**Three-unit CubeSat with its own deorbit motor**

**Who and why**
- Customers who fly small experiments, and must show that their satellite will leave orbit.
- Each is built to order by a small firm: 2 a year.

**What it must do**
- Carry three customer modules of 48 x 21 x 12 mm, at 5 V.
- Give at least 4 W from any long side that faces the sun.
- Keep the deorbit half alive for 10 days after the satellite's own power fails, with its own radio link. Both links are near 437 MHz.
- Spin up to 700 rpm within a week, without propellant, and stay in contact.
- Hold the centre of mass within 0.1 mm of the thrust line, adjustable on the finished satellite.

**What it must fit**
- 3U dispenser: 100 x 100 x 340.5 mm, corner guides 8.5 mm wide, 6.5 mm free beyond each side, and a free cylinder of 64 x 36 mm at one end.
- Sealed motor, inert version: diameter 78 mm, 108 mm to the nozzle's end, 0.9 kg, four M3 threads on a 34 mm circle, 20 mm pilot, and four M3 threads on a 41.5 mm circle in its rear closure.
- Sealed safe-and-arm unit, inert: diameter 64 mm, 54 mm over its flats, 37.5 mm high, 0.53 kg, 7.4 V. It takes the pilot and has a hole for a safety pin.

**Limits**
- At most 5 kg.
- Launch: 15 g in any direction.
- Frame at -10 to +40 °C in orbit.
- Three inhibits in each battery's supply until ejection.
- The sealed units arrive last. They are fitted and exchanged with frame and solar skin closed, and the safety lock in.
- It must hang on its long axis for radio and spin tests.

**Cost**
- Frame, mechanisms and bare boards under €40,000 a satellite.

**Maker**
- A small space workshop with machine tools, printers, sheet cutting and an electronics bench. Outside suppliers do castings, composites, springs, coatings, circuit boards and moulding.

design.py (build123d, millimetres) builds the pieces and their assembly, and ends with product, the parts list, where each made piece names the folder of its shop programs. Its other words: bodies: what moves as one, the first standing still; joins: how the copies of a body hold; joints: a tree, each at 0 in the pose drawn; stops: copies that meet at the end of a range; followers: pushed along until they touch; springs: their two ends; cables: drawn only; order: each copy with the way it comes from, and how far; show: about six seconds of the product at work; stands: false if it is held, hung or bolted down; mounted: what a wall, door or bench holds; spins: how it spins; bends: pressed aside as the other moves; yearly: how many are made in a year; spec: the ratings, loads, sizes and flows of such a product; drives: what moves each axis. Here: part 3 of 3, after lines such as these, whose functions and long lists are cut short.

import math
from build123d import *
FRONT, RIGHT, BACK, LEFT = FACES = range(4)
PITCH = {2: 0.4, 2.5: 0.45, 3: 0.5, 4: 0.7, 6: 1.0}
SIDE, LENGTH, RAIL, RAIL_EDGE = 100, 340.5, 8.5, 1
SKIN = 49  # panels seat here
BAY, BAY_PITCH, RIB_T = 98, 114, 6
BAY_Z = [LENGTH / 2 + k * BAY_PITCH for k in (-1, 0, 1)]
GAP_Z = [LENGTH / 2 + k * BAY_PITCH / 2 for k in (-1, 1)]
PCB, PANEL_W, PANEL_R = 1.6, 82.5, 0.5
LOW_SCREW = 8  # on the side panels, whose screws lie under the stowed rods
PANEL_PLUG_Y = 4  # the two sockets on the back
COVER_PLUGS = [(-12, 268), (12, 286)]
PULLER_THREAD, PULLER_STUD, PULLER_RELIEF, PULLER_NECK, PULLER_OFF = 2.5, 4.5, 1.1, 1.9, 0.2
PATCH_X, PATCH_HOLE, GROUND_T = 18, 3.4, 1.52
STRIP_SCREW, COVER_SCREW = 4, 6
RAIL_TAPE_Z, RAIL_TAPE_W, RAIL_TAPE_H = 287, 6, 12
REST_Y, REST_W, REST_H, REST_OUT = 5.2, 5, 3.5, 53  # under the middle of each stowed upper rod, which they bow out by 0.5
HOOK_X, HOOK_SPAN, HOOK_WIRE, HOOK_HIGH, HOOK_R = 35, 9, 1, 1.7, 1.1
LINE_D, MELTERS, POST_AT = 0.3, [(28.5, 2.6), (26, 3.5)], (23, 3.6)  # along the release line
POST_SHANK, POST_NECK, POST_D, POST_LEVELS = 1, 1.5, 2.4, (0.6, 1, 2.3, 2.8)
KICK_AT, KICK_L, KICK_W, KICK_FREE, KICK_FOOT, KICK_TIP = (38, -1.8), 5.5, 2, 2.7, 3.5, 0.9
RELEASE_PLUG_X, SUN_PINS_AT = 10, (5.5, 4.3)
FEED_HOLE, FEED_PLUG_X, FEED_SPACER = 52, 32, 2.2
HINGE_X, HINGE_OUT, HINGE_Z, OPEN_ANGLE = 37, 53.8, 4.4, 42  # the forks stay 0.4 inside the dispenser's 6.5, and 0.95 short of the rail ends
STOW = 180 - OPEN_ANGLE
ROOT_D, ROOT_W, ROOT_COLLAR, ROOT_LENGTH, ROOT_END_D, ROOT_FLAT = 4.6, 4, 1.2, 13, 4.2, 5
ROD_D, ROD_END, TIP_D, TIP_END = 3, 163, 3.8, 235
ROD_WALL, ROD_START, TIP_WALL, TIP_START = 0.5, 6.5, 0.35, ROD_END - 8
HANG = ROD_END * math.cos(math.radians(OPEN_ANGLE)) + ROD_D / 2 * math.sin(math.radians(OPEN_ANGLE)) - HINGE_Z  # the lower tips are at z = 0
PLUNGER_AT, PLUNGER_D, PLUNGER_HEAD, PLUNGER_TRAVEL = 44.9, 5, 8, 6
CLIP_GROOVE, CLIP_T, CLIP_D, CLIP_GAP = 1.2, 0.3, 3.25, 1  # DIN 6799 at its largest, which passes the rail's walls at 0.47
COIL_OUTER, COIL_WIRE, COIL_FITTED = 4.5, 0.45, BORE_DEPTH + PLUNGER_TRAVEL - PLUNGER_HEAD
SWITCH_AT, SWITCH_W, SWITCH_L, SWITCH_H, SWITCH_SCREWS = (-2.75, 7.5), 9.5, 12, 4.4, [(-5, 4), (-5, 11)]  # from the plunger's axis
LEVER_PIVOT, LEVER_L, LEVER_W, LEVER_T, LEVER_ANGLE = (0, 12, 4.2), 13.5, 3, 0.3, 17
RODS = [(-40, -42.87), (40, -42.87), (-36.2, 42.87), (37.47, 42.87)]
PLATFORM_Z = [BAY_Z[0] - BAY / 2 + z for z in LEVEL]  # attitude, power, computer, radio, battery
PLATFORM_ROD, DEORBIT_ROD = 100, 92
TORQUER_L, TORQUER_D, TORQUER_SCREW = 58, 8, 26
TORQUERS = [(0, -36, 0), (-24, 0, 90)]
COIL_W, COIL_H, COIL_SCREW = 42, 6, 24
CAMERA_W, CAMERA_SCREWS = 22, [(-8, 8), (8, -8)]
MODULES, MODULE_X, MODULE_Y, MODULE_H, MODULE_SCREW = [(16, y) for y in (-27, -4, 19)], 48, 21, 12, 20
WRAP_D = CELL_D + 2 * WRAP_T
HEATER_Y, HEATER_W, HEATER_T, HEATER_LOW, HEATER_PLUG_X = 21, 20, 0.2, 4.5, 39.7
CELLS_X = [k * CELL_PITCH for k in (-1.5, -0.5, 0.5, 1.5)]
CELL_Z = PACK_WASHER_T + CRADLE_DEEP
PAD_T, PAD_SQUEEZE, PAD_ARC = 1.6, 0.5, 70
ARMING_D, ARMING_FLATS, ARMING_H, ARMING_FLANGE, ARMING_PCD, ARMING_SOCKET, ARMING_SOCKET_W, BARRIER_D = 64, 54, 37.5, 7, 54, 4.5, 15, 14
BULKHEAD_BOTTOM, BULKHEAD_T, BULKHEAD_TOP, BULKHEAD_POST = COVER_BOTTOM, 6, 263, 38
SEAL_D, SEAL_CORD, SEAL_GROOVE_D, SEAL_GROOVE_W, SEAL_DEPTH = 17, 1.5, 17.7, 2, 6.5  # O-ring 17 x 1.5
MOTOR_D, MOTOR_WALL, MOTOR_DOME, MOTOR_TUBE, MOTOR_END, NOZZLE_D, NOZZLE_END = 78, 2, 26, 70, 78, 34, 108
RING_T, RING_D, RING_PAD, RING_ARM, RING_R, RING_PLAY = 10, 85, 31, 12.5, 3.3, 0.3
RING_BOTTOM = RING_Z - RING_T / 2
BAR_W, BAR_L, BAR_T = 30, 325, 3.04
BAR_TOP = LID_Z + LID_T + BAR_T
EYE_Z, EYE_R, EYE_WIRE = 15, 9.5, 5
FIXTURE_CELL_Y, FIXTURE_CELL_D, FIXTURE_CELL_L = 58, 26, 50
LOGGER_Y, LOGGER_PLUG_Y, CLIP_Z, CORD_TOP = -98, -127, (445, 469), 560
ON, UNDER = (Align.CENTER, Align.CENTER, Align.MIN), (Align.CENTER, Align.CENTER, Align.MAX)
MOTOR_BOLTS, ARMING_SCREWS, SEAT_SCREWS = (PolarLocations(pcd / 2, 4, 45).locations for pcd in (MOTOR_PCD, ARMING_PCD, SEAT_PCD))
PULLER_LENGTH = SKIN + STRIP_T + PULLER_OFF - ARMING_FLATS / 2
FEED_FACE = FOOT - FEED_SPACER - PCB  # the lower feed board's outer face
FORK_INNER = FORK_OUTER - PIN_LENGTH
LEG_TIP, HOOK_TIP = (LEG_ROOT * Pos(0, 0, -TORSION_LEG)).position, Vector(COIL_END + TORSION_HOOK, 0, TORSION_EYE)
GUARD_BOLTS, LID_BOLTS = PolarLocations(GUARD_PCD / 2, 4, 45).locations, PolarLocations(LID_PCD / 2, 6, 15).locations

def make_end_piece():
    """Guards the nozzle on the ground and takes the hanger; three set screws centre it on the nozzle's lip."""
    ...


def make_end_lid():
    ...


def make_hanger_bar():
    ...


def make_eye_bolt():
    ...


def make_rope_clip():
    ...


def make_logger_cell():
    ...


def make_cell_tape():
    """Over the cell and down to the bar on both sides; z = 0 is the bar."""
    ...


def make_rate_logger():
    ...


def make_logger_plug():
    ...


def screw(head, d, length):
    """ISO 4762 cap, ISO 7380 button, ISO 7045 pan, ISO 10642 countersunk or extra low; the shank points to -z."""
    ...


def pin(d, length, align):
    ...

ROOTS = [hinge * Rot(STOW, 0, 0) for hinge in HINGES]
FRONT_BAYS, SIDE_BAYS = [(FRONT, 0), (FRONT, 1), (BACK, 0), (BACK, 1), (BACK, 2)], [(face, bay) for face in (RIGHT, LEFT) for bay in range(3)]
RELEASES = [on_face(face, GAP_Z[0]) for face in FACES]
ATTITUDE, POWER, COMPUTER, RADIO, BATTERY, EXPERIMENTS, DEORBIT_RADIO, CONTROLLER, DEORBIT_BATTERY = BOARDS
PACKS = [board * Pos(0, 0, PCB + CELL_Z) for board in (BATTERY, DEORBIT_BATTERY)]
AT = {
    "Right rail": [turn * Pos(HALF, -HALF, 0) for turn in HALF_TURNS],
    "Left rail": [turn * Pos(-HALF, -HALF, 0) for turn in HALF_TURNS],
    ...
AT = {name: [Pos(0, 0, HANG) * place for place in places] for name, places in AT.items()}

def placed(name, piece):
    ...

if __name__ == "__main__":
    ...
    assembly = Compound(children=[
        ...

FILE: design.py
        *placed("End piece", make_end_piece()),  # End piece
        *placed("End piece screw", screw("cap", 3, 25)),  # End piece screw
        *placed("Centring screw", pin(4, 12, UNDER)),  # Centring screw
        *placed("End lid", make_end_lid()),  # End lid
        *placed("Lid screw", screw("sunk", 2.5, 16)),  # Lid screw
        *placed("Hanger bar", make_hanger_bar()),  # Hanger bar
        *placed("Eye bolt", make_eye_bolt()),  # Eye bolt
        *placed("Rope clip", make_rope_clip()),  # Rope clip
        *placed("Logger cell", make_logger_cell()),  # Logger cell
        *placed("Cell tape", make_cell_tape()),  # Cell tape
        *placed("Rate logger", make_rate_logger()),  # Rate logger
        *placed("Logger plug", make_logger_plug()),  # Logger plug
    ])


# ---------------------------------------------------------------- the product
def copies(name, first=1, count=None):
    return [f"{name}-{n}" for n in range(first, first + count if count else len(AT[name]) + 1)]


def place_of(copy):
    name, _, number = copy.rpartition("-")
    return AT[name][int(number) - 1]


def point(copy, *local):
    return [round(v, 3) for v in (place_of(copy) * Pos(*local)).position]


def way(copy, *local):
    return [round(b - a, 3) for a, b in zip(point(copy, 0, 0, 0), point(copy, *local))]


def between(name, low, high):
    """The copies of a piece that lie between two heights."""
    return [c for c in copies(name) if low < point(c, 0, 0, 0)[2] - HANG < high]


def put(names, comes_from, travel):
    return {"put": [names] if isinstance(names, str) else names, "from": list(comes_from), "travel": travel}


def fit(names, travel, sign=1):
    """Steps that bring these copies in along their own z, those of one direction together."""
    ways = {}
    for copy in [names] if isinstance(names, str) else names:
        ways.setdefault(tuple(way(copy, 0, 0, sign)), []).append(copy)
    return [put(some, axis, travel) for axis, some in ways.items()]


def group(name, first, *steps):
    return {"group": name, "steps": [{"put": [first] if isinstance(first, str) else first}, *steps]}


def made(name, material, finish):
    return {name: {"folder": name.lower().replace(" ", "_"), "material": material, "finish": finish}}


def bought(name, what, finish, material, grams, **more):
    return {name: {"bought": what, "finish": finish, "material": material, "grams": grams, **more}}


def sockets(d, points, depth):
    """The tapped holes of a bought unit, along z."""
    return [{"male": False, "d": d, "pitch": PITCH[d], "from": [x, y, z], "to": [x, y, z + depth]} for x, y, z in points]


def stud(d, length, top=0):
    """An outside thread that points to -z."""
    return [{"male": True, "d": d, "pitch": PITCH[d], "from": [0, 0, top], "to": [0, 0, top - length]}]


UP, DOWN = (0, 0, 1), (0, 0, -1)
AL, BLACK, BRIGHT = "aluminium 6061-T6", "#161616 paint", "aluminium"
MOTOR = "solid deorbit motor 78 mm, sealed unit, inert version"
ARMING = "safe-and-arm unit with barrier gear motor 7.4 V, sealed, inert version"
SWITCH = "subminiature lever switch, two poles, normally closed, 2.5 mm overtravel, 30 V 0.1 A"
# Every screw and nut is set with locking compound against launch and spin. The joins leave it out
STANDARD = {"Rib screw": "ISO10642 M2.5x6", "Rail screw": "ISO10642 M2.5x8", "Ring screw": "ISO10642 M2x8", "Platform rod": f"ROD M3x{PLATFORM_ROD}", "Deorbit rod": f"ROD M3x{DEORBIT_ROD}",
            "Stack nut": "ISO4032 M3", "Stack shim": "ISO7089 M3", "Disc screw": "ISO4762 M3x14", "Board screw": "ISO7045 M2x5", "Clamp screw": "ISO4762 M2.5x14", "Arming screw": "ISO4762 M3x12",
            "Balance screw": "ISO4762 M2.5x12", "Pack screw": "ISO4762 M2x16", "Seat screw": "ISO4762 M3x10",
            "Motor dowel": "ISO2338 3x10", "Motor bolt": "ISO4762 M3x14", "Switch screw": "ISO4762 M2x8", "Feed screw": "ISO7380 M2.5x8",
            "Fork screw": "ISO7045 M2x4", "Hinge pin": "ISO2338 2x14", "Front panel screw": "ISO7380 M2.5x6", "Sensor screw": "ISO7045 M2x8",
            "Sensor nut": "ISO4032 M2", "End piece screw": "ISO4762 M3x25", "Centring screw": "ISO4026 M4x12",
            "Lid screw": "ISO10642 M2.5x16"}  # the lid's screws stand out under the flange

PIECES = {name: entry for piece in [
    *[made(name, "aluminium 7075-T6", "black anodised") for name in ("Right rail", "Left rail")],
    *[made(name, AL, "black anodised") for name in ("Cell cradle", "Cell clamp")],
    *[made(name, AL, BRIGHT) for name in ("Base rib", "Rib", "Top rib", "Arming deck", "Thrust bulkhead", "Steady ring", "Short spacer", "Medium spacer", "Spacer",
                                          "Feed spacer", "Motor seat", "Pin guide", "Antenna strip", "Radio shield", "End piece", "End lid", "Hanger bar")],
    *[made(name, "brass C360", "brass") for name in ("Trim block", "Trim disc", "Balance bar")],
    *[made(name, "FR4", "#17603f plastic") for name in ("Attitude board", "Power board", "Flight computer", "Radio board", "Battery board", "Experiment board", "Deorbit controller",
                                                        "Release board", "Service release board")],
    *[made(name, "FR4", "#7d5a28 plastic") for name in ("Front panel", "Side panel")],
    *[made(name, "FR4", "#b0a63a plastic") for name in ("Cover", "Feed board")],
    *[made(name, "phenolic laminate", "#a59528 plastic") for name in ("Filler strip", "Port strip", "Pack washer")],
    made("Rod tip", "phenolic laminate", "#d8d8b4 plastic"),
    made("Hinge fork", "aluminium 7075-T6", BRIGHT), made("Rod root", "brass C360", "nickel"), made("Antenna rod", AL, "gold"), made("Spring bush", "acetal (POM)", "white plastic"),
    made("Torsion spring", "stainless spring steel 301", "stainless steel"), made("Plunger spring", "stainless steel 304", "stainless steel"),
    *[made(name, "stainless steel 303", "stainless steel") for name in ("Pull pin", "Safety pin", "Pin puller")],
    made("Line hook", "brass C260", "brass"), made("Plunger", "stainless steel 303", BLACK),
    made("Thermal washer", "titanium grade 2", "stainless steel"),
    made("Cell strap", "steel DC01", "steel"),  # battery strip, which comes nickel-flashed
    *[{name: {"bought": what, "finish": "stainless steel", "material": "stainless steel 304"}} for name, what in STANDARD.items()],
    {"Disc nut": {"bought": "ISO4032 M3", "finish": "brass", "material": "brass C360"}},
    {"Motor seal": {"bought": f"ORING {SEAL_D}x{SEAL_CORD}", "finish": "black rubber", "material": "rubber"}},  # FKM
    bought("Side panel screw", f"extra low head socket screw M2.5x{LOW_SCREW}", "stainless steel", "stainless steel 304", 0.35, threads=stud(2.5, LOW_SCREW)),
    bought("Cover screw", f"extra low head socket screw M2x{COVER_SCREW}", "stainless steel", "stainless steel 304", 0.17, threads=stud(2, COVER_SCREW)),
    bought("Strip screw", f"button head socket screw M2x{STRIP_SCREW}", "stainless steel", "stainless steel 304", 0.15, threads=stud(2, STRIP_SCREW)),
    bought("Plunger clip", f"E-clip to DIN 6799, size {CLIP_GROOVE}", "stainless steel", "stainless spring steel 301", 0.01),
    bought("Solar cell", "triple-junction solar cell 80 x 40 with cover glass, 2.4 V 0.5 A", "#060608 plastic", "glass", 3.6),
    bought("Bus bar", "silver-plated bus bar for 80 x 40 cells", "#d5d5cd paint", "copper", 0.2),
    bought("Rear bar", "silver-plated rear bus bar for 80 x 40 cells", "#d5d5cd paint", "copper", 0.2),
    bought("Cell link", "silver-plated interconnector for 80 x 40 cells", "#c5c5bd paint", "copper", 0.1),
    bought("Bypass diode", "flat bypass diode chip 0.5 A, with rear tab", "#9c8a5a plastic", "glass", 0.02),
    bought("Amber tape", "polyimide tape 28 mm", "#c79a05 plastic", "PET", 0.6), bought("Edge tape", "polyimide tape 9 mm", "#c79a05 plastic", "PET", 0.03),
    bought("Rail tape", f"polyimide tape {RAIL_TAPE_W} mm", "#c79a05 plastic", "PET", 0.02),
    bought("Rod rest", f"self-adhesive silicone bumper {REST_W} x {REST_H}, low", "clear", "silicone", 0.05),
    bought("Front rod rest", f"self-adhesive silicone bumper {REST_W} x {REST_H}, high", "clear", "silicone", 0.07),
    bought("Line post", "double turret solder terminal", "brass", "brass C360", 0.08),
    bought("Kick spring", f"gold-plated surface-mount spring finger, {KICK_FREE} mm free, 0.7 N at {HOOK_HIGH} mm", "gold", "stainless spring steel 301", 0.02),
    bought("Sun sensor", "two-axis sun sensor 3.3 V, with solder pins", BLACK, AL, 3),
    bought("Arming plug", "shorting plug, 2 poles, on its header", "#d8401c plastic", "PA6", 0.4),
    bought("Test socket", "test socket, 2 poles", "black plastic", "PA6", 0.2),
    bought("Charge socket", "shrouded socket, 4 poles", "#c9d2cc plastic", "PA6", 0.5),
    bought("Charge jack", "board-mount charge jack, 2 poles, 2 A", "black plastic", "PA6", 1),
    bought("Service socket", "flanged service socket, 6 poles", "#9a9c94 paint", AL, 2),
    bought("Pin switch", "pull-pin switch with ball detent, closed with the pin out, 30 V 0.5 A", "black plastic", "PA6", 1.5),
    bought("Patch antenna", "active navigation patch antenna 13 x 13, amplifier 3.3 V 10 mA", "#c8b496 plastic", "glass", 4),
    bought("Foot switch", SWITCH, "black plastic", "PA6", 1), bought("Switch button", SWITCH, "stainless steel", "stainless steel 304", 0.1),
    bought("Stack socket", "PC/104 socket, 104 poles", "black plastic", "PBT-GF30", 16),
    bought("Stack connector", "PC/104 stack-through connector, 104 poles", "black plastic", "PBT-GF30", 20),
    bought("Stack header", "PC/104 pin header, 104 poles", "black plastic", "PBT-GF30", 7),
    bought("Torque rod", "magnetic torque rod 0.2 A m2, 5 V 0.2 W", "copper", "copper", 28, threads=sockets(2, [(a * TORQUER_SCREW, 0, 0) for a in (-1, 1)], 4.5)),
    bought("Air coil", "magnetic air coil 0.1 A m2, 5 V 0.5 W, with solder pins", "copper", "copper", 30, threads=sockets(2, [(0, a * COIL_SCREW, 0) for a in (-1, 1)], -4.5)),
    bought("Camera", "board camera module with M12 lens, 3.3 V, with solder pins", BLACK, AL, 12, threads=sockets(2, [(*p, 0) for p in CAMERA_SCREWS], -4.5)),
    bought("Experiment", "experiment module of its customer, 5 V 0.3 W, with solder pins", "#c9a64a paint", AL, 34, threads=sockets(2, [(a * MODULE_SCREW, 0, 0) for a in (-1, 1)], 4.5)),
    bought("Battery cell", "lithium-ion cell 18650 in a steel can, 3.7 V 2.6 Ah", "#3a78b8 plastic", "steel DC01", 46),
    bought("Cell wrap", "polyimide tape 64 mm", "#c79a05 plastic", "PET", 0.5),
    bought("End ring", "self-adhesive insulating ring for 18650", "#5c6b5a plastic", "card", 0.08),
    bought("Cell heater", "self-adhesive polyimide film heater 7.4 V 2.2 W with thermostat, thermal fuse and thermistor", "#b5651d plastic", "PET", 0.8),
    bought("Cell pad", f"self-adhesive silicone foam pad {PAD_T} mm", "grey rubber", "foam", 0.1),
    bought("Arming unit", ARMING, "stainless steel", "stainless steel 304", 475), bought("Barrier", ARMING, "#2f9e44 paint", "stainless steel 304", 50),
    bought("Motor case", MOTOR, "stainless steel", "stainless steel 304", 340, threads=sockets(3, [tuple(p.position) for p in MOTOR_BOLTS], 5.8)),
    bought("Motor ballast", MOTOR, "#8a8378 plastic", "rubber", 300),
    bought("Motor nozzle", MOTOR, "#77787a paint", "stainless steel 304", 260, threads=sockets(3, [(p.position.X, p.position.Y, MOTOR_END) for p in GUARD_BOLTS], -6)),
    bought("Eye bolt", "small eye bolt M6 x 9, eye 14 inside", "stainless steel", "stainless steel 304", 16, threads=stud(6, 9)),
    bought("Rope clip", "rope clip for 2 mm cord", "stainless steel", "stainless steel 304", 4),
    bought("Logger cell", "lithium primary cell, size C, 3.6 V, with leads, fuse and diode", "#1f4650 plastic", "steel DC01", 48),
    bought("Cell tape", "masking tape 21 mm", "#e9e9dc plastic", "card", 0.3),
    bought("Rate logger", "spin rate logger 3.6 V", "black plastic", "ABS", 9),
    bought("Logger plug", "plug-in terminal, 2 poles", "#d9cd8c plastic", "PA6", 1),
] for name, entry in piece.items()}
PIECES["Base rib"]["threads"] = sockets(3, [(*p, 0) for p in RODS], RIB_T)
PIECES["Safety pin"]["threads"] = sockets(PULLER_THREAD, [(0, 0, 0)], -PULLER_STUD - 1.6 * PITCH[PULLER_THREAD])
PIECES["Pin puller"]["threads"] = stud(PULLER_THREAD, PULLER_STUD - PULLER_RELIEF, -PULLER_LENGTH - PULLER_RELIEF)
PIECES["Torsion spring"]["flexible"] = PIECES["Plunger clip"]["flexible"] = PIECES["Kick spring"]["flexible"] = True

RODS_NAMED = [f"{end} rod {k + 1}" for end in ("lower", "upper") for k in FACES]
ROD_FACES = [*FACES, BACK, RIGHT, FRONT, LEFT]
TIP_LEAN = round(math.degrees((TIP_D - ROD_D) / 2 / (LENGTH - HINGE_Z - GAP_Z[0])), 1)  # an upper rod meets its hook with its thicker tip
STOWED = {name: STOW - TIP_LEAN * name.startswith("upper") for name in RODS_NAMED}
PINS_NAMED = ["platform pin", "deorbit pin", "safety pin"]
PINS_OUT = dict(zip(PINS_NAMED, (25, 25, 45)))
PIN_COPIES = copies("Pull pin") + copies("Safety pin")
PANEL_COPIES = copies("Front panel") + copies("Side panel")
RELEASE_COPIES = copies("Service release board") + copies("Release board")
REST_COPIES = copies("Front rod rest") + copies("Rod rest")
BOARD_COPIES = ["Attitude board-1", "Power board-1", "Flight computer-1", "Radio board-1", "Battery board-1", "Experiment board-1", "Radio board-2", "Deorbit controller-1", "Battery board-2"]
BUS_COPIES = ["Stack socket-1", *copies("Stack connector", 1, 3), "Stack header-1", "Stack socket-2", *copies("Stack connector", 4, 2), "Stack header-2"]

BODIES = {"frame": [],
          **{name: [f"Rod root-{n}", f"Antenna rod-{n}", *([f"Rod tip-{n - 4}"] if n > 4 else [])] for n, name in enumerate(RODS_NAMED, 1)},
          **{f"plunger {n}": [f"Plunger-{n}", f"Plunger clip-{n}"] for n in range(1, 5)},
          **{f"button {n}": [f"Switch button-{n}"] for n in range(1, 5)},
          **{name: [copy] for name, copy in zip(PINS_NAMED, copies("Pull pin"))},
          "safety pin": ["Safety pin-1", "Pin puller-1"],
          "barrier": ["Barrier-1"]}

JOINS = [
    *[[f"Hinge pin-{n}", f"Hinge fork-{n}", "glue"] for n in range(1, 9)],  # silver epoxy, in the lug that is further from the root
    *[[f"Antenna rod-{n}", f"Rod root-{n}", "glue"] for n in range(1, 9)],  # silver epoxy
    *[[f"Rod tip-{n}", f"Antenna rod-{n + 4}", "glue"] for n in range(1, 5)],
    *[[f"Solar cell-{n + 1}", PANEL_COPIES[n // 2], "glue"] for n in range(22)],
    # The fingers of bus bars and links, and the diodes' tabs, are also welded to the cells' contacts
    *[[f"Bypass diode-{n}", f"Solar cell-{n}", "glue"] for n in range(1, 23)],
    *[[f"{name}-{n + 1}", PANEL_COPIES[n], "solder"] for name in ("Bus bar", "Cell link", "Rear bar") for n in range(11)],
    *[[f"{name}-{n + 1}", RELEASE_COPIES[n // 2], "solder"] for name in ("Line hook", "Line post", "Kick spring") for n in range(8)],
    *[[f"Sun sensor-{n}", f"Release board-{n}", "solder"] for n in (1, 2, 3)],
    *[[copy, "Attitude board-1", "solder"] for copy in ("Air coil-1", "Camera-1", *copies("Disc nut"))],
    *[[copy, "Experiment board-1", "solder"] for copy in copies("Experiment")],
    *[[f"{name}-1", "Service release board-1", "solder"] for name in ("Arming plug", "Test socket", "Charge socket")],
    *[[copy, "Cover-1", "solder"] for name in ("Charge jack", "Service socket", "Pin switch") for copy in copies(name)],
    *[[connector, board, "solder"] for connector, board in zip(BUS_COPIES, BOARD_COPIES)],
    *[[f"Cell pad-{n + 1}", f"Cell clamp-{n // 4 + 1}", "glue"] for n in range(8)],
    *[[f"{name}-{n}", f"Battery cell-{n}", "glue"] for name in ("Cell wrap", "End ring") for n in range(1, 9)],
    *[[f"Cell wrap-{n + 1}", f"Cell cradle-{n // 4 + 1}", "glue"] for n in range(8)],  # staked with silicone
    *[[f"Cell heater-{n // 4 + 1}", f"Cell wrap-{n + 1}", "glue"] for n in range(8)],
    *[[f"Cell strap-{n + 1}", f"Battery board-{n // 4 + 1}", "solder"] for n in range(8)],
    *[[f"Cell strap-{n + 1}", f"Battery cell-{n // 2 * 2 + k}", "weld"] for n in range(8) for k in (1, 2)],  # resistance spot welds
    ["Motor dowel-1", "Motor seat-1", "press"], ["Motor dowel-2", "Thrust bulkhead-1", "press"],
    ["Patch antenna-1", "Antenna strip-1", "glue"], ["Pin guide-1", "Port strip-1", "glue"],
    *[[rest, under, "glue"] for rest, under in zip(REST_COPIES, ("Amber tape-1", "Filler strip-1", "Port strip-1", "Antenna strip-1"))],
    ["Amber tape-1", "Rib-4", "glue"], ["Rail tape-1", "Right rail-1", "glue"], *[[copy, "Feed board-1", "glue"] for copy in copies("Edge tape")],
    # The fixture's cells, logger and plug are held by adhesive tape
    *[[f"Cell tape-{n}", other, "glue"] for n in (1, 2) for other in ("Hanger bar-1", f"Logger cell-{n}")],
    ["Rate logger-1", "Hanger bar-1", "glue"], ["Logger plug-1", "Hanger bar-1", "glue"],
]

JOINTS = [
    # Stowed, the release lines hold the rods against their springs. Open, the springs hold them on their stops; at 700 rpm they swing out towards radial.
    *[{"name": name, "type": "hinge", "on": "frame", "moves": name, "at": point(f"Hinge fork-{n}", 0, 0, 0), "axis": way(f"Hinge fork-{n}", -1, 0, 0), "range": [0, STOWED[name]]} for n, name in enumerate(RODS_NAMED, 1)],
    *[{"name": f"plunger {n}", "type": "slide", "on": "frame", "moves": f"plunger {n}", "at": point(f"Plunger-{n}", 0, 0, 0), "axis": DOWN, "range": [0, PLUNGER_TRAVEL]} for n in range(1, 5)],
    *[{"name": f"button {n}", "type": "hinge", "on": "frame", "moves": f"button {n}", "at": point(f"Switch button-{n}", 0, 0, 0), "axis": way(f"Switch button-{n}", 1, 0, 0), "range": [0, LEVER_ANGLE]} for n in range(1, 5)],
    # The ball detents that keep the pins in are inside the bought units
    *[{"name": name, "type": "slide", "on": "frame", "moves": name, "at": point(copy, 0, 0, 0), "axis": way(copy, 0, 0, 1), "range": [0, PINS_OUT[name]], "comes_out": True} for name, copy in zip(PINS_NAMED, PIN_COPIES)],
    {"name": "barrier", "type": "hinge", "on": "frame", "moves": "barrier", "at": point("Barrier-1", 0, 0, 0), "axis": way("Barrier-1", 0, 0, 1), "range": [0, 90], "after": {"safety pin": PINS_OUT["safety pin"]}},
]

STOPS = [
    *[{"joint": name, "at": 0, "between": [f"Rod root-{n}", f"Hinge fork-{n}"]} for n, name in enumerate(RODS_NAMED, 1)],
    *[{"joint": f"plunger {n}", "at": 0, "between": [f"Plunger clip-{n}", foot]} for n, foot in enumerate(copies("Right rail") + copies("Left rail"), 1)],
]

SPRINGS = [
    *[{"copy": f"Torsion spring-{n}", "from": ["frame", point(f"Torsion spring-{n}", *LEG_TIP)], "to": [name, point(f"Torsion spring-{n}", *HOOK_TIP)]} for n, name in enumerate(RODS_NAMED, 1)],
    *[{"copy": f"Plunger spring-{n}", "from": ["frame", point(f"Plunger spring-{n}", 0, 0, 0)], "to": [f"plunger {n}", point(f"Plunger spring-{n}", 0, 0, COIL_FITTED)]} for n in range(1, 5)],
]


def board_steps(k):
    """Stack board k with its connector and all that it carries, built aside."""
    board, pack = BOARD_COPIES[k], k // 8 + 1
    steps = [put(BUS_COPIES[k], DOWN if "Battery" in board else UP, 15)]
    if "Attitude" in board:
        steps += [put(copies("Torque rod") + copies("Disc nut"), UP, 15), *fit(copies("Board screw", 1, 4), 10),
                  put(["Air coil-1", "Camera-1"], DOWN, 15), *fit(copies("Board screw", 5, 4), 22)]
    if "Radio" in board:
        steps += [put(f"Radio shield-{board[-1]}", UP, 15), *fit(copies("Board screw", 5 + 4 * int(board[-1]), 4), 16)]
    if "Experiment" in board:
        steps += [put(copies("Experiment"), UP, 15), *fit(copies("Board screw", 17, 6), 10)]
    if "Battery" in board:
        cells = range(4 * pack - 3, 4 * pack + 1)
        steps += [group(f"battery cell {n}", f"Battery cell-{n}", {"put": [f"Cell wrap-{n}"], "in_place": "wound"}, *fit(f"End ring-{n}", 5)) for n in cells]
        steps += [put(copies("Pack washer", 6 * pack - 5, 4), UP, 5), put(f"Cell cradle-{pack}", UP, 15), *[put(f"@battery cell {n}", UP, 20) for n in cells], put(f"Cell heater-{pack}", UP, 10),
                  group(f"clamp {pack}", f"Cell clamp-{pack}", put(copies("Cell pad", 4 * pack - 3, 4), DOWN, 12)), put(f"@clamp {pack}", UP, 15),
                  *fit(copies("Clamp screw", 4 * pack - 3, 4), 28), put(copies("Cell strap", 4 * pack - 3, 4), UP, 25)]
    return group(f"board {k + 1}", board, *steps)


def stack_steps(levels, first_spacer):
    """Boards and the spacers above them, lowered over the rods."""
    steps = []
    for n, k in enumerate(levels):
        steps += [put(f"@board {k + 1}", UP, 110), put(copies("Medium spacer") if k == 8 else copies("Spacer", first_spacer + 4 * n, 4), UP, 100)]
    return steps


def antenna_steps(end):
    steps, numbers = [], range(4 * end + 1, 4 * end + 5)
    for n in numbers:
        root = f"Rod root-{n}"
        steps += [group(f"rod {n}", root, *fit(f"Antenna rod-{n}", 10), *(fit(f"Rod tip-{n - 4}", 10) if end else []),
                        put(f"Torsion spring-{n}", way(root, -1, 0, 0), 5), put(f"Spring bush-{n}", way(root, -1, 0, 0), 8)),
                  group(f"hinge {n}", f"Hinge fork-{n}", put(f"@rod {n}", way(root, 0, 1, 0), 15), *fit(f"Hinge pin-{n}", 16))]
    feed, out = f"Feed board-{end + 1}", UP if end else DOWN
    return steps + [group(f"antenna {end + 1}", feed, *[put(f"@hinge {n}", out, 10) for n in numbers], *fit(copies("Fork screw", 8 * end + 1, 8), 8),
                          *[put(tape, way(tape, 0, -1, 0), 8) for tape in copies("Edge tape") if not end]),
                    put(copies("Feed spacer", 1 + 4 * end, 4), out, 35), put(f"@antenna {end + 1}", out, 40), *fit(copies("Feed screw", 4 * end + 1, 4), 35)]


def panel_steps(k):
    """The string is laid from its plus end, each tab before the cell that covers it."""
    panel, out, upper, lower = PANEL_COPIES[k], way(PANEL_COPIES[k], 0, 0, 1), 2 * k + 1, 2 * k + 2
    cells = [group(f"cell {n}", f"Solar cell-{n}", put(f"Bypass diode-{n}", way(panel, 0, 1, 0), 5)) for n in (upper, lower)]
    string = [f"Rear bar-{k + 1}", f"@cell {lower}", f"Cell link-{k + 1}", f"@cell {upper}", f"Bus bar-{k + 1}"]
    return [*cells, group(f"panel {k + 1}", panel, *[put(item, out, 5) for item in string]), put(f"@panel {k + 1}", out, 12)]


def release_steps(k):
    board, out = RELEASE_COPIES[k], way(RELEASE_COPIES[k], 0, 0, 1)
    fittings = [*fit(f"Sun sensor-{k}", 6), *fit(copies("Sensor screw", 2 * k - 1, 2) + copies("Sensor nut", 2 * k - 1, 2), 10)] if k else fit(["Arming plug-1", "Test socket-1", "Charge socket-1"], 6)
    return [group(f"release {k + 1}", board, *fit([c for name in ("Line hook", "Line post", "Kick spring") for c in copies(name, 2 * k + 1, 2)], 6), *fittings), put(f"@release {k + 1}", out, 12)]


def frame_screws(side, low, high):
    """The screws of the two rails on one side (-1 or 1 in x), between two heights."""
    return fit([c for name in ("Rib screw", "Rail screw", "Ring screw") for c in between(name, low, high) if side * point(c, 0, 0, 0)[0] > 0], 12)


ASIDE = (1, 0, 0)
# The leads are laid in the ducts before the skin goes on, and each is plugged in as its board is fitted. The steps leave them out
ORDER = [
    *[board_steps(k) for k in range(9)],
    {"put": ["Base rib-1"]}, put(copies("Platform rod"), UP, 10), put(copies("Stack shim", 1, 4), UP, 100), put(copies("Short spacer", 1, 4), UP, 100),
    *stack_steps(range(5), 1), put(copies("Pack washer", 5, 2), UP, 15), put("Rib-1", UP, 15), put(copies("Stack nut", 1, 4), UP, 8), put(copies("Pack screw", 1, 2), UP, 20),
    put(["Left rail-1", "Right rail-2"], (-1, 0, 0), 25), *frame_screws(-1, 0, GAP_Z[0]),
    group("deorbit stack", "Rib-2", put(copies("Deorbit rod"), UP, 12), *fit(copies("Stack nut", 5, 4), 8), put("Balance bar-1", DOWN, 15), put(copies("Balance screw"), UP, 15),
          put(copies("Stack shim", 5, 4), UP, 90), put(copies("Short spacer", 5, 4), UP, 90),
          *stack_steps(range(5, 9), 21), put(copies("Pack washer", 11, 2), UP, 15), put("Arming deck-1", UP, 25), put(copies("Stack nut", 9, 4), UP, 8), put(copies("Pack screw", 3, 2), UP, 20)),
    put("@deorbit stack", ASIDE, 110), put(["Rib-3", "Rib-4"], ASIDE, 110), *frame_screws(-1, GAP_Z[0], BULKHEAD_BOTTOM),
    group("bulkhead", "Thrust bulkhead-1", put("Motor dowel-2", UP, 20)),
    group("ring", "Steady ring-1", *[put([f"Foot switch-{n}", f"Switch button-{n}"], UP, 10) for n in range(1, 5)], put(copies("Switch screw"), UP, 15)),
    put("@bulkhead", ASIDE, 110), put("@ring", ASIDE, 110), put("Top rib-1", UP, 40), put(["Right rail-1", "Left rail-2"], ASIDE, 25),
    *[{"put": [block], "path": [way(block, 22, 0, 0), way(block, 0, 0, 15)]} for block in copies("Trim block")],
    *frame_screws(-1, BULKHEAD_BOTTOM, LENGTH), *frame_screws(1, 0, LENGTH),
    put(copies("Plunger spring"), UP, 40), put(copies("Plunger"), UP, 42), *[put(clip, way(clip, -1, 0, 0), 6) for clip in copies("Plunger clip")],
    *[step for k in range(4) for step in release_steps(k)], *fit("Filler strip-1", 10), *fit(copies("Strip screw", 1, 18), 10),
    *[step for k in range(11) for step in panel_steps(k)],
    group("cover", "Cover-1", *fit(copies("Charge jack") + copies("Pin switch"), 6, -1), *fit("Service socket-1", 10)), put("@cover", (0, -1, 0), 15),
    *fit(copies("Front panel screw") + copies("Side panel screw") + copies("Cover screw"), 12), *fit(copies("Pull pin"), 25), *antenna_steps(0),
    # The cartridge goes into the finished satellite with its safety pin in, and is changed without opening the frame; its lead is plugged in through the left gap
    group("locked unit", ["Arming unit-1", "Barrier-1"], *fit("Safety pin-1", 20)),
    group("cartridge", "Motor seat-1", put("Motor dowel-1", UP, 20), put(copies("Thermal washer", 1, 4), UP, 15), put(["Motor case-1", "Motor ballast-1", "Motor nozzle-1"], UP, 25),
          put(copies("Thermal washer", 5, 4), DOWN, 12), *fit(copies("Motor bolt"), 25), put("Motor seal-1", DOWN, 8),
          put("@locked unit", DOWN, 15), *fit(copies("Arming screw"), 40)),
    put("@cartridge", UP, 140), put(copies("Seat screw"), UP, 115),
    group("port", "Port strip-1", *fit("Pin guide-1", 5, -1)), put("@port", way("Port strip-1", 0, 0, 1), 25), *fit("Pin puller-1", 30),
    *fit("Antenna strip-1", 10), *fit(copies("Strip screw", 19), 10), *fit("Patch antenna-1", 10), *fit(["Amber tape-1", "Rail tape-1"], 10), *fit(REST_COPIES, 10), *antenna_steps(1),
    # The trim discs go in from outside, once the balance is measured
    put(copies("Trim disc"), DOWN, 18), *fit(copies("Disc screw"), 22),
    put("End piece-1", UP, 35), put(copies("End piece screw"), UP, 50), *fit(copies("Centring screw"), 15), put("End lid-1", UP, 10), put(copies("Lid screw"), UP, 20),
    put("Hanger bar-1", UP, 10), put("Eye bolt-1", UP, 12), put([*copies("Logger cell"), "Rate logger-1", "Logger plug-1"], UP, 30), put(copies("Cell tape"), UP, 30), put(copies("Rope clip"), (0, -1, 0), 20),
]

# ---------------------------------------------------------------- harness
# Rails: each panel 4.7 V 0.5 A, through its diode and its face's five-core chain to a step-up charger on the power board; 3.3 W over an orbit.
#   Each charger holds 8.2 V and its current limit by itself; the processor can only lower that limit.
#   The chain's cores are the same from either side, so that a panel may hang upside down.
#   Platform battery 7.4 V, fused at 3 A -> stack connector -> main switches on the power board -> seven electronic breakers, which open and try again each second:
#   at 7.4 V its own processor 0.15 A, cell heater 0.4 A, flight computer 0.3 A, main release resistors 0.88 A; at 5 V radio 0.3 A, attitude board 0.5 A, SHARE 0.6 A.
#   The last five are switched. Camera and sun sensors have 0.1 A switches of their own.
#   SHARE -> flight computer -> nine-core link -> experiment board -> step-up charger on the deorbit controller, 2 W.
#   Deorbit battery 7.4 V, fused at 3 A -> its own stack connector -> main switches on the deorbit controller -> eight breakers: at 7.4 V its own processor 0.15 A, cell heater 0.4 A,
#   and the spare release resistors, 0.88 A a face; at 5 V radio 0.3 A and experiment board 0.4 A.
#   The experiments run one at a time, each behind a 0.1 A switch, on a CAN bus of their own.
#   If the platform dies, the deorbit controller turns its 5 V on only to listen, and lasts 11 days at 15 mA from 4.2 Ah, 14 from a full battery.
#   A board that needs 3.3 V makes its own. On the ground, the cover's two jacks charge the two batteries at 8.4 V 1 A, by a six-core lead each.
# Loads: torque rods (a two-core lead each) and air coil (on its pins) <- three bridges on the attitude board, 5 V 0.1 A.
#   Release resistors, 7.4 V 0.65 A for a face's two rods, one face at a time: the main ones <- a breaker for each face on the flight computer; the spare ones <- a breaker
#   for each face on the deorbit controller, through the link and bare copper on the flight computer, so that they work with the platform dead. A nine-core lead to each
#   release board, which also brings back the rods' contacts and the sun sensor. All return through the arming plug. Cell heaters, 0.3 A, and their thermistors, a four-core lead each <- battery board <- stack connector <- the heaters' breakers.
#   The deorbit controller opens its heater's breaker once the platform fails or 4.2 Ah are left. Below 0 °C a transistor on it blocks the cells' charging current, but not their discharge.
#   Barrier motor, 7.4 V 0.12 A, and position contacts <- bridge and inputs on the deorbit controller, one shielded ten-core lead, which also brings the sealed unit
#   its supply and two logic lines. These lie at the other end of the plug from the supply, with ground beside each.
#   Radios -> coaxial cable -> feed board -> four forks, in steps of 90 degrees -> braids -> rods. Navigation antenna -> coaxial cable -> experiment board.
# Stop circuit: each battery has four main switches in series, one for its pull pin and one for each of three plungers; a lead that breaks or chafes turns its switch off.
#   The safe-and-arm unit has three more inhibits: its supply is switched by the deorbit radio's processor, PERMIT comes from a timer two hours after ejection,
#   and barrier and COMMAND from the deorbit controller. On the ground the safety pin locks the barrier. Each battery's ground meets the frame at one stack rod.
# The leads are flat, and drawn at their thickness. Their ties and staking every 30 to 40 mm, and the slack for lifting a panel off, are left out
LANE, LEAD_D, COAX_D, BEND, SOCKET_LINE, SOCKET_RISE = 46.8, 1.2, 1.13, 3.9, 38, 10
LANES = {"panel": 0, "release": RELEASE_PLUG_X, "platform foot": -11.5, "deorbit foot": -16.5, "front platform foot": -7, "front deorbit foot": -16, "link": -17.5, "coax": 18, "arming": 10.5, "navigation": PATCH_X,
         "platform pin": COVER_PLUGS[0][0], "deorbit pin": COVER_PLUGS[1][0]}
BACK_SOCKET = (RODS[3][0] + LANE - RODS[3][1], 29.5)  # leads from the back duct come round the stack connector
COIL_SOCKETS = [(10, -25), (-13, 16)]


def in_duct(face, across, z, out=LANE):
    return (Rot(0, 0, 90 * face) * Pos(across, -out, z)).position


def socket_at(face, lane):
    """Where the socket for a lane of a duct stands on a stack board."""
    return BACK_SOCKET if face == BACK else tuple(in_duct(face, LANES[lane], 0, SOCKET_LINE))[:2]


def into_socket(face, lane, board):
    """From the duct over the board's edge and down into its socket."""
    top, (x, y) = board.position.Z + PCB, socket_at(face, lane)
    corner = [(x, LANE, top + SOCKET_RISE)] * (face == BACK)
    return [in_duct(face, LANES[lane], top + SOCKET_RISE), *corner, (x, y, top + SOCKET_RISE), (x, y, top)]


def lead(finish, points, d=LEAD_D, bend=BEND, body="frame"):
    """A cable along straight runs, with round bends between them. It starts on the frame, and runs on that body."""
    points = [Vector(*p) + Vector(0, 0, HANG) for p in points]
    runs = [(b - a).normalized() for a, b in zip(points, points[1:])]
    through = [(points[0], runs[0])]
    for corner, before, after in zip(points[1:], runs, runs[1:]):
        back = bend * math.tan(math.radians(before.get_angle(after)) / 2)
        through += [(corner - before * back, before), (corner + after * back, after)]
    through.append((points[-1], runs[-1]))
    kept = [b for a, b in zip([None, *through], through) if a is None or (b[0] - a[0]).length > 0.3]
    return {"d": d, "finish": finish, "through": [[body if k else "frame", [round(v, 2) for v in p], [round(v, 3) for v in run]] for k, (p, run) in enumerate(kept)]}


def off_board(face, across, z, toward=-1):
    """Out of a socket on the back of a board on a face, into the duct."""
    return [in_duct(face, across, z, SKIN - 0.3), in_duct(face, across, z + 5 * toward)]


def release_lead(face):
    """In the back duct it changes sides above the panel's sockets, over the panel's lead."""
    down = into_socket(face, "release", COMPUTER)
    if face == BACK:
        over = RADIO.position.Z + PCB + SOCKET_RISE
        down[:1] = [*[in_duct(face, a * RELEASE_PLUG_X, over, LANE + LEAD_D) for a in (1, -1)], in_duct(face, -RELEASE_PLUG_X, down[0].Z)]
    return off_board(face, RELEASE_PLUG_X, GAP_Z[0]) + down


def feed_coax(z, board):
    return [(FEED_PLUG_X, 0, z), (FEED_PLUG_X + 4, LANES["coax"], z), (LANE, LANES["coax"], z), *into_socket(RIGHT, "coax", board)]


def coil_lead(start, socket_xy):
    top = ATTITUDE.position.Z + PCB
    return lead("red plastic", [start, (*socket_xy, start[2]), (*socket_xy, top)], 0.8, 2.5)


def foot_lead(face, lane, board, high):
    """From one pole of a foot switch, over the steady ring and down the duct."""
    z, end = RING_BOTTOM + RING_T + high, SWITCH_AT[1] + SWITCH_L / 2 - PLUNGER_AT
    return lead("red plastic", [in_duct(face, end, z, PLUNGER_AT), in_duct(face, -24, z), in_duct(face, LANES[lane], z), *into_socket(face, lane, board)])


WHITE, TAN = "white plastic", "#b98a5a plastic"
LOGGER_LINK = [(FIXTURE_CELL_L / 2, FIXTURE_CELL_Y, 11), (FIXTURE_CELL_L / 2 + 3.5, FIXTURE_CELL_Y, 11), (FIXTURE_CELL_L / 2 + 1, FIXTURE_CELL_Y - 16, 4), (BAR_W / 2 - 2, FIXTURE_CELL_Y - 26, 0.5)]
LINE_TURN = (POST_NECK + LINE_D) / 2
RELEASE_LINE = [(HOOK_X + HOOK_SPAN / 2, 0.65, 0.4), (HOOK_X + 1, 0.4, 0.4), (HOOK_X - 0.8, -0.8, 0.4), (HOOK_X - 2.7, 1.2, 0.4), *[(*p, 0.75) for p in MELTERS],
                *[(POST_AT[0] + a * LINE_TURN, POST_AT[1] + b * LINE_TURN, POST_LEVELS[0] / 2) for a, b in ((-1, 1.45), (-1, -1), (1, -1), (1, 0))]]
HEATER_END = Pos(CELLS_X[-1], HEATER_Y, 0) * Rot(0, 55, 0) * Pos(0, 0, WRAP_D / 2 + HEATER_T + 0.4)
BRAID = [(FORK_INNER, 0, 0), (FORK_INNER - 2, 0, 0), (FORK_INNER - 2, 0, ROD_START), (-ROOT_END_D / 2, 0, ROD_START)]
CABLES = [
    *[lead(WHITE, off_board(face, 0, BAY_Z[bay] - PANEL_PLUG_Y) + off_board(face, 0, BAY_Z[bay - 1] + PANEL_PLUG_Y, 1)[::-1]) for face, bay in FRONT_BAYS + SIDE_BAYS if bay],
    *[lead(WHITE, [in_duct(face, 0, BAY_Z[0] - PANEL_PLUG_Y + 2, SKIN - 0.3), in_duct(face, 0, BAY_Z[0] - PANEL_PLUG_Y - 2), *into_socket(face, "panel", POWER)]) for face in FACES],
    *[lead("blue plastic", release_lead(face)) for face in FACES],
    *[lead("red plastic", off_board(FRONT, *plug) + into_socket(FRONT, lane, board)) for plug, lane, board in zip(COVER_PLUGS, PINS_NAMED, (POWER, CONTROLLER))],
    *[foot_lead(face, *pole) for face in (RIGHT, LEFT) for pole in (("platform foot", POWER, 2.6), ("deorbit foot", CONTROLLER, 1))],
    foot_lead(FRONT, "front platform foot", POWER, 2.6), foot_lead(FRONT, "front deorbit foot", CONTROLLER, 1),
    lead("yellow plastic", into_socket(LEFT, "link", COMPUTER)[::-1] + into_socket(LEFT, "link", EXPERIMENTS)),
    lead("grey plastic", [in_duct(LEFT, 0, GAP_Z[1], ARMING_FLATS / 2 + ARMING_SOCKET), in_duct(LEFT, 0, GAP_Z[1], SOCKET_LINE - 1), in_duct(LEFT, LANES["arming"], GAP_Z[1]),
                          *into_socket(LEFT, "arming", CONTROLLER)]),
    lead(TAN, feed_coax(FEED_FACE + PCB + 1.2, RADIO), COAX_D, 3.5),
    lead(TAN, feed_coax(LENGTH - FEED_FACE - PCB - 1.2, DEORBIT_RADIO), COAX_D, 3.5),
    lead(TAN, [in_duct(LEFT, PATCH_X, GAP_Z[1], SKIN + GROUND_T), in_duct(LEFT, PATCH_X, GAP_Z[1]), *into_socket(LEFT, "navigation", EXPERIMENTS)], COAX_D, 3.5),
    coil_lead((COIL_SOCKETS[0][0], TORQUERS[0][1] + TORQUER_D / 2, PLATFORM_Z[0] + PCB + 5), COIL_SOCKETS[0]),
    coil_lead((TORQUERS[1][0] + TORQUER_D / 2, COIL_SOCKETS[1][1], PLATFORM_Z[0] + PCB + 5), COIL_SOCKETS[1]),
    *[lead("red plastic", [(pack * p).position for p in (HEATER_END, Pos(HEATER_PLUG_X, HEATER_Y, 0), Pos(HEATER_PLUG_X, HEATER_Y, -CELL_Z))], 0.8, 2.5) for pack in PACKS],
    # A braid bridges each hinge, from the pin's end to the root; it leaves on the axis, and is only twisted
    *[lead("copper", [(root * Pos(*p)).position for p in BRAID], 0.5, 1.6, name) for root, name in zip(ROOTS, RODS_NAMED)],
    # A release line is tied at 10 N: from the hook's outer leg over the stowed rod, under the hook, over both melting resistors, and round its post, where it is hitched
    # and staked. All of it lies outside, so it is renewed with the board in place. It is drawn whole, without its loop round the rod and its hitches
    *[lead(WHITE, [(board * Pos(a * x, y, PCB + z)).position for x, y, z in RELEASE_LINE], LINE_D, LINE_TURN) for board in RELEASES for a in (-1, 1)],
    # The hanging fixture: the cord with its loop through the eye, and the logger's two wires
    lead("#1c64c8 plastic", [(0, 0, CORD_TOP), (0, 0, CLIP_Z[0] - 3), (-7, 0, BAR_TOP + EYE_Z + 5.5), (7, 0, BAR_TOP + EYE_Z + 5.5), (1, 0, CLIP_Z[0] - 3), (1, 0, CLIP_Z[1] + 4), (-2, 0, CLIP_Z[1] + 14)], 2, 5),
    lead("#1c64c8 plastic", [(2, 0, CLIP_Z[1] + 4), (-4, -2, CLIP_Z[1] + 12)], 6),  # the knot in the cord's end
    lead(WHITE, [(-FIXTURE_CELL_L / 2, -FIXTURE_CELL_Y, BAR_TOP + 18), (-FIXTURE_CELL_L / 2 - 6, -FIXTURE_CELL_Y, BAR_TOP + 20), (-8, -BAR_L / 2 + 5, BAR_TOP + 19), (0, -BAR_L / 2 + 5, BAR_TOP + 19),
                 (0, LOGGER_PLUG_Y, BAR_TOP + 18), (0, LOGGER_PLUG_Y, BAR_TOP + 2)], 1, 3),
    lead("red plastic", [(FIXTURE_CELL_L / 2, -FIXTURE_CELL_Y, BAR_TOP + 13), (FIXTURE_CELL_L / 2 + 6, -FIXTURE_CELL_Y, BAR_TOP + 13), (12, LOGGER_Y, BAR_TOP + 15), (1.5, LOGGER_PLUG_Y, BAR_TOP + 16),
                         (1.5, LOGGER_PLUG_Y, BAR_TOP + 2)], 1, 3),
    # The far cell lies in parallel with the near one
    *[lead("black plastic", [(a * x, b * y, BAR_TOP + z) for b in (1, -1) for x, y, z in LOGGER_LINK[::b]], 0.6, 2) for a in (-1, 1)],
]

product = {
    "name": "3U CubeSat with deorbit motor",
    "yearly": 2,
    "pieces": PIECES,
    "bodies": BODIES,
    "joins": JOINS,
    "joints": JOINTS,
    "stops": STOPS,
    "springs": SPRINGS,
    "bends": [[f"Kick spring-{2 * face + (1 if n > 4 else 2)}", f"Rod tip-{n - 4}" if n > 4 else f"Antenna rod-{n}"] for n, face in enumerate(ROD_FACES, 1)]
             + [[REST_COPIES[face], f"Antenna rod-{n}"] for n, face in enumerate(ROD_FACES[4:], 5)],
    "followers": [{"joint": f"button {n}", "between": [f"Switch button-{n}", f"Plunger-{n}"], "toward": -1} for n in range(1, 5)],
    "drives": [{"joint": "barrier", "by": ["Arming unit-1", "Barrier-1"], "rated": 0.05, "peak": 0.1, "speed": 180, "brake": True}],  # the brake is the unit's detent
    "cables": CABLES,
    "order": ORDER,
    "spins": {"axis": UP, "at": [0, 0, HANG + LENGTH / 2]},
    "show": [{"move": {**STOWED, **{f"plunger {n}": PLUNGER_TRAVEL for n in range(1, 5)}}, "seconds": 1.5},
             {"move": {**PINS_OUT, **{f"plunger {n}": 0 for n in range(1, 5)}}, "seconds": 0.7},
             *[{"move": {name: 0 for name, on in zip(RODS_NAMED, ROD_FACES) if on == face}, "seconds": 0.5} for face in FACES],
             {"move": {"spin": 720, "barrier": 90}, "seconds": 2.5}],
    "stands": False,
    "mounted": ["Eye bolt-1"],  # it hangs by the cord through this eye
    "spec": {"grams": 4500 + 350, "volts": 7.4,  # the satellite, and an estimate for the hanging fixture
             "hot": dict.fromkeys(copies("Cell heater"), 30)},  # where their thermostats open
}
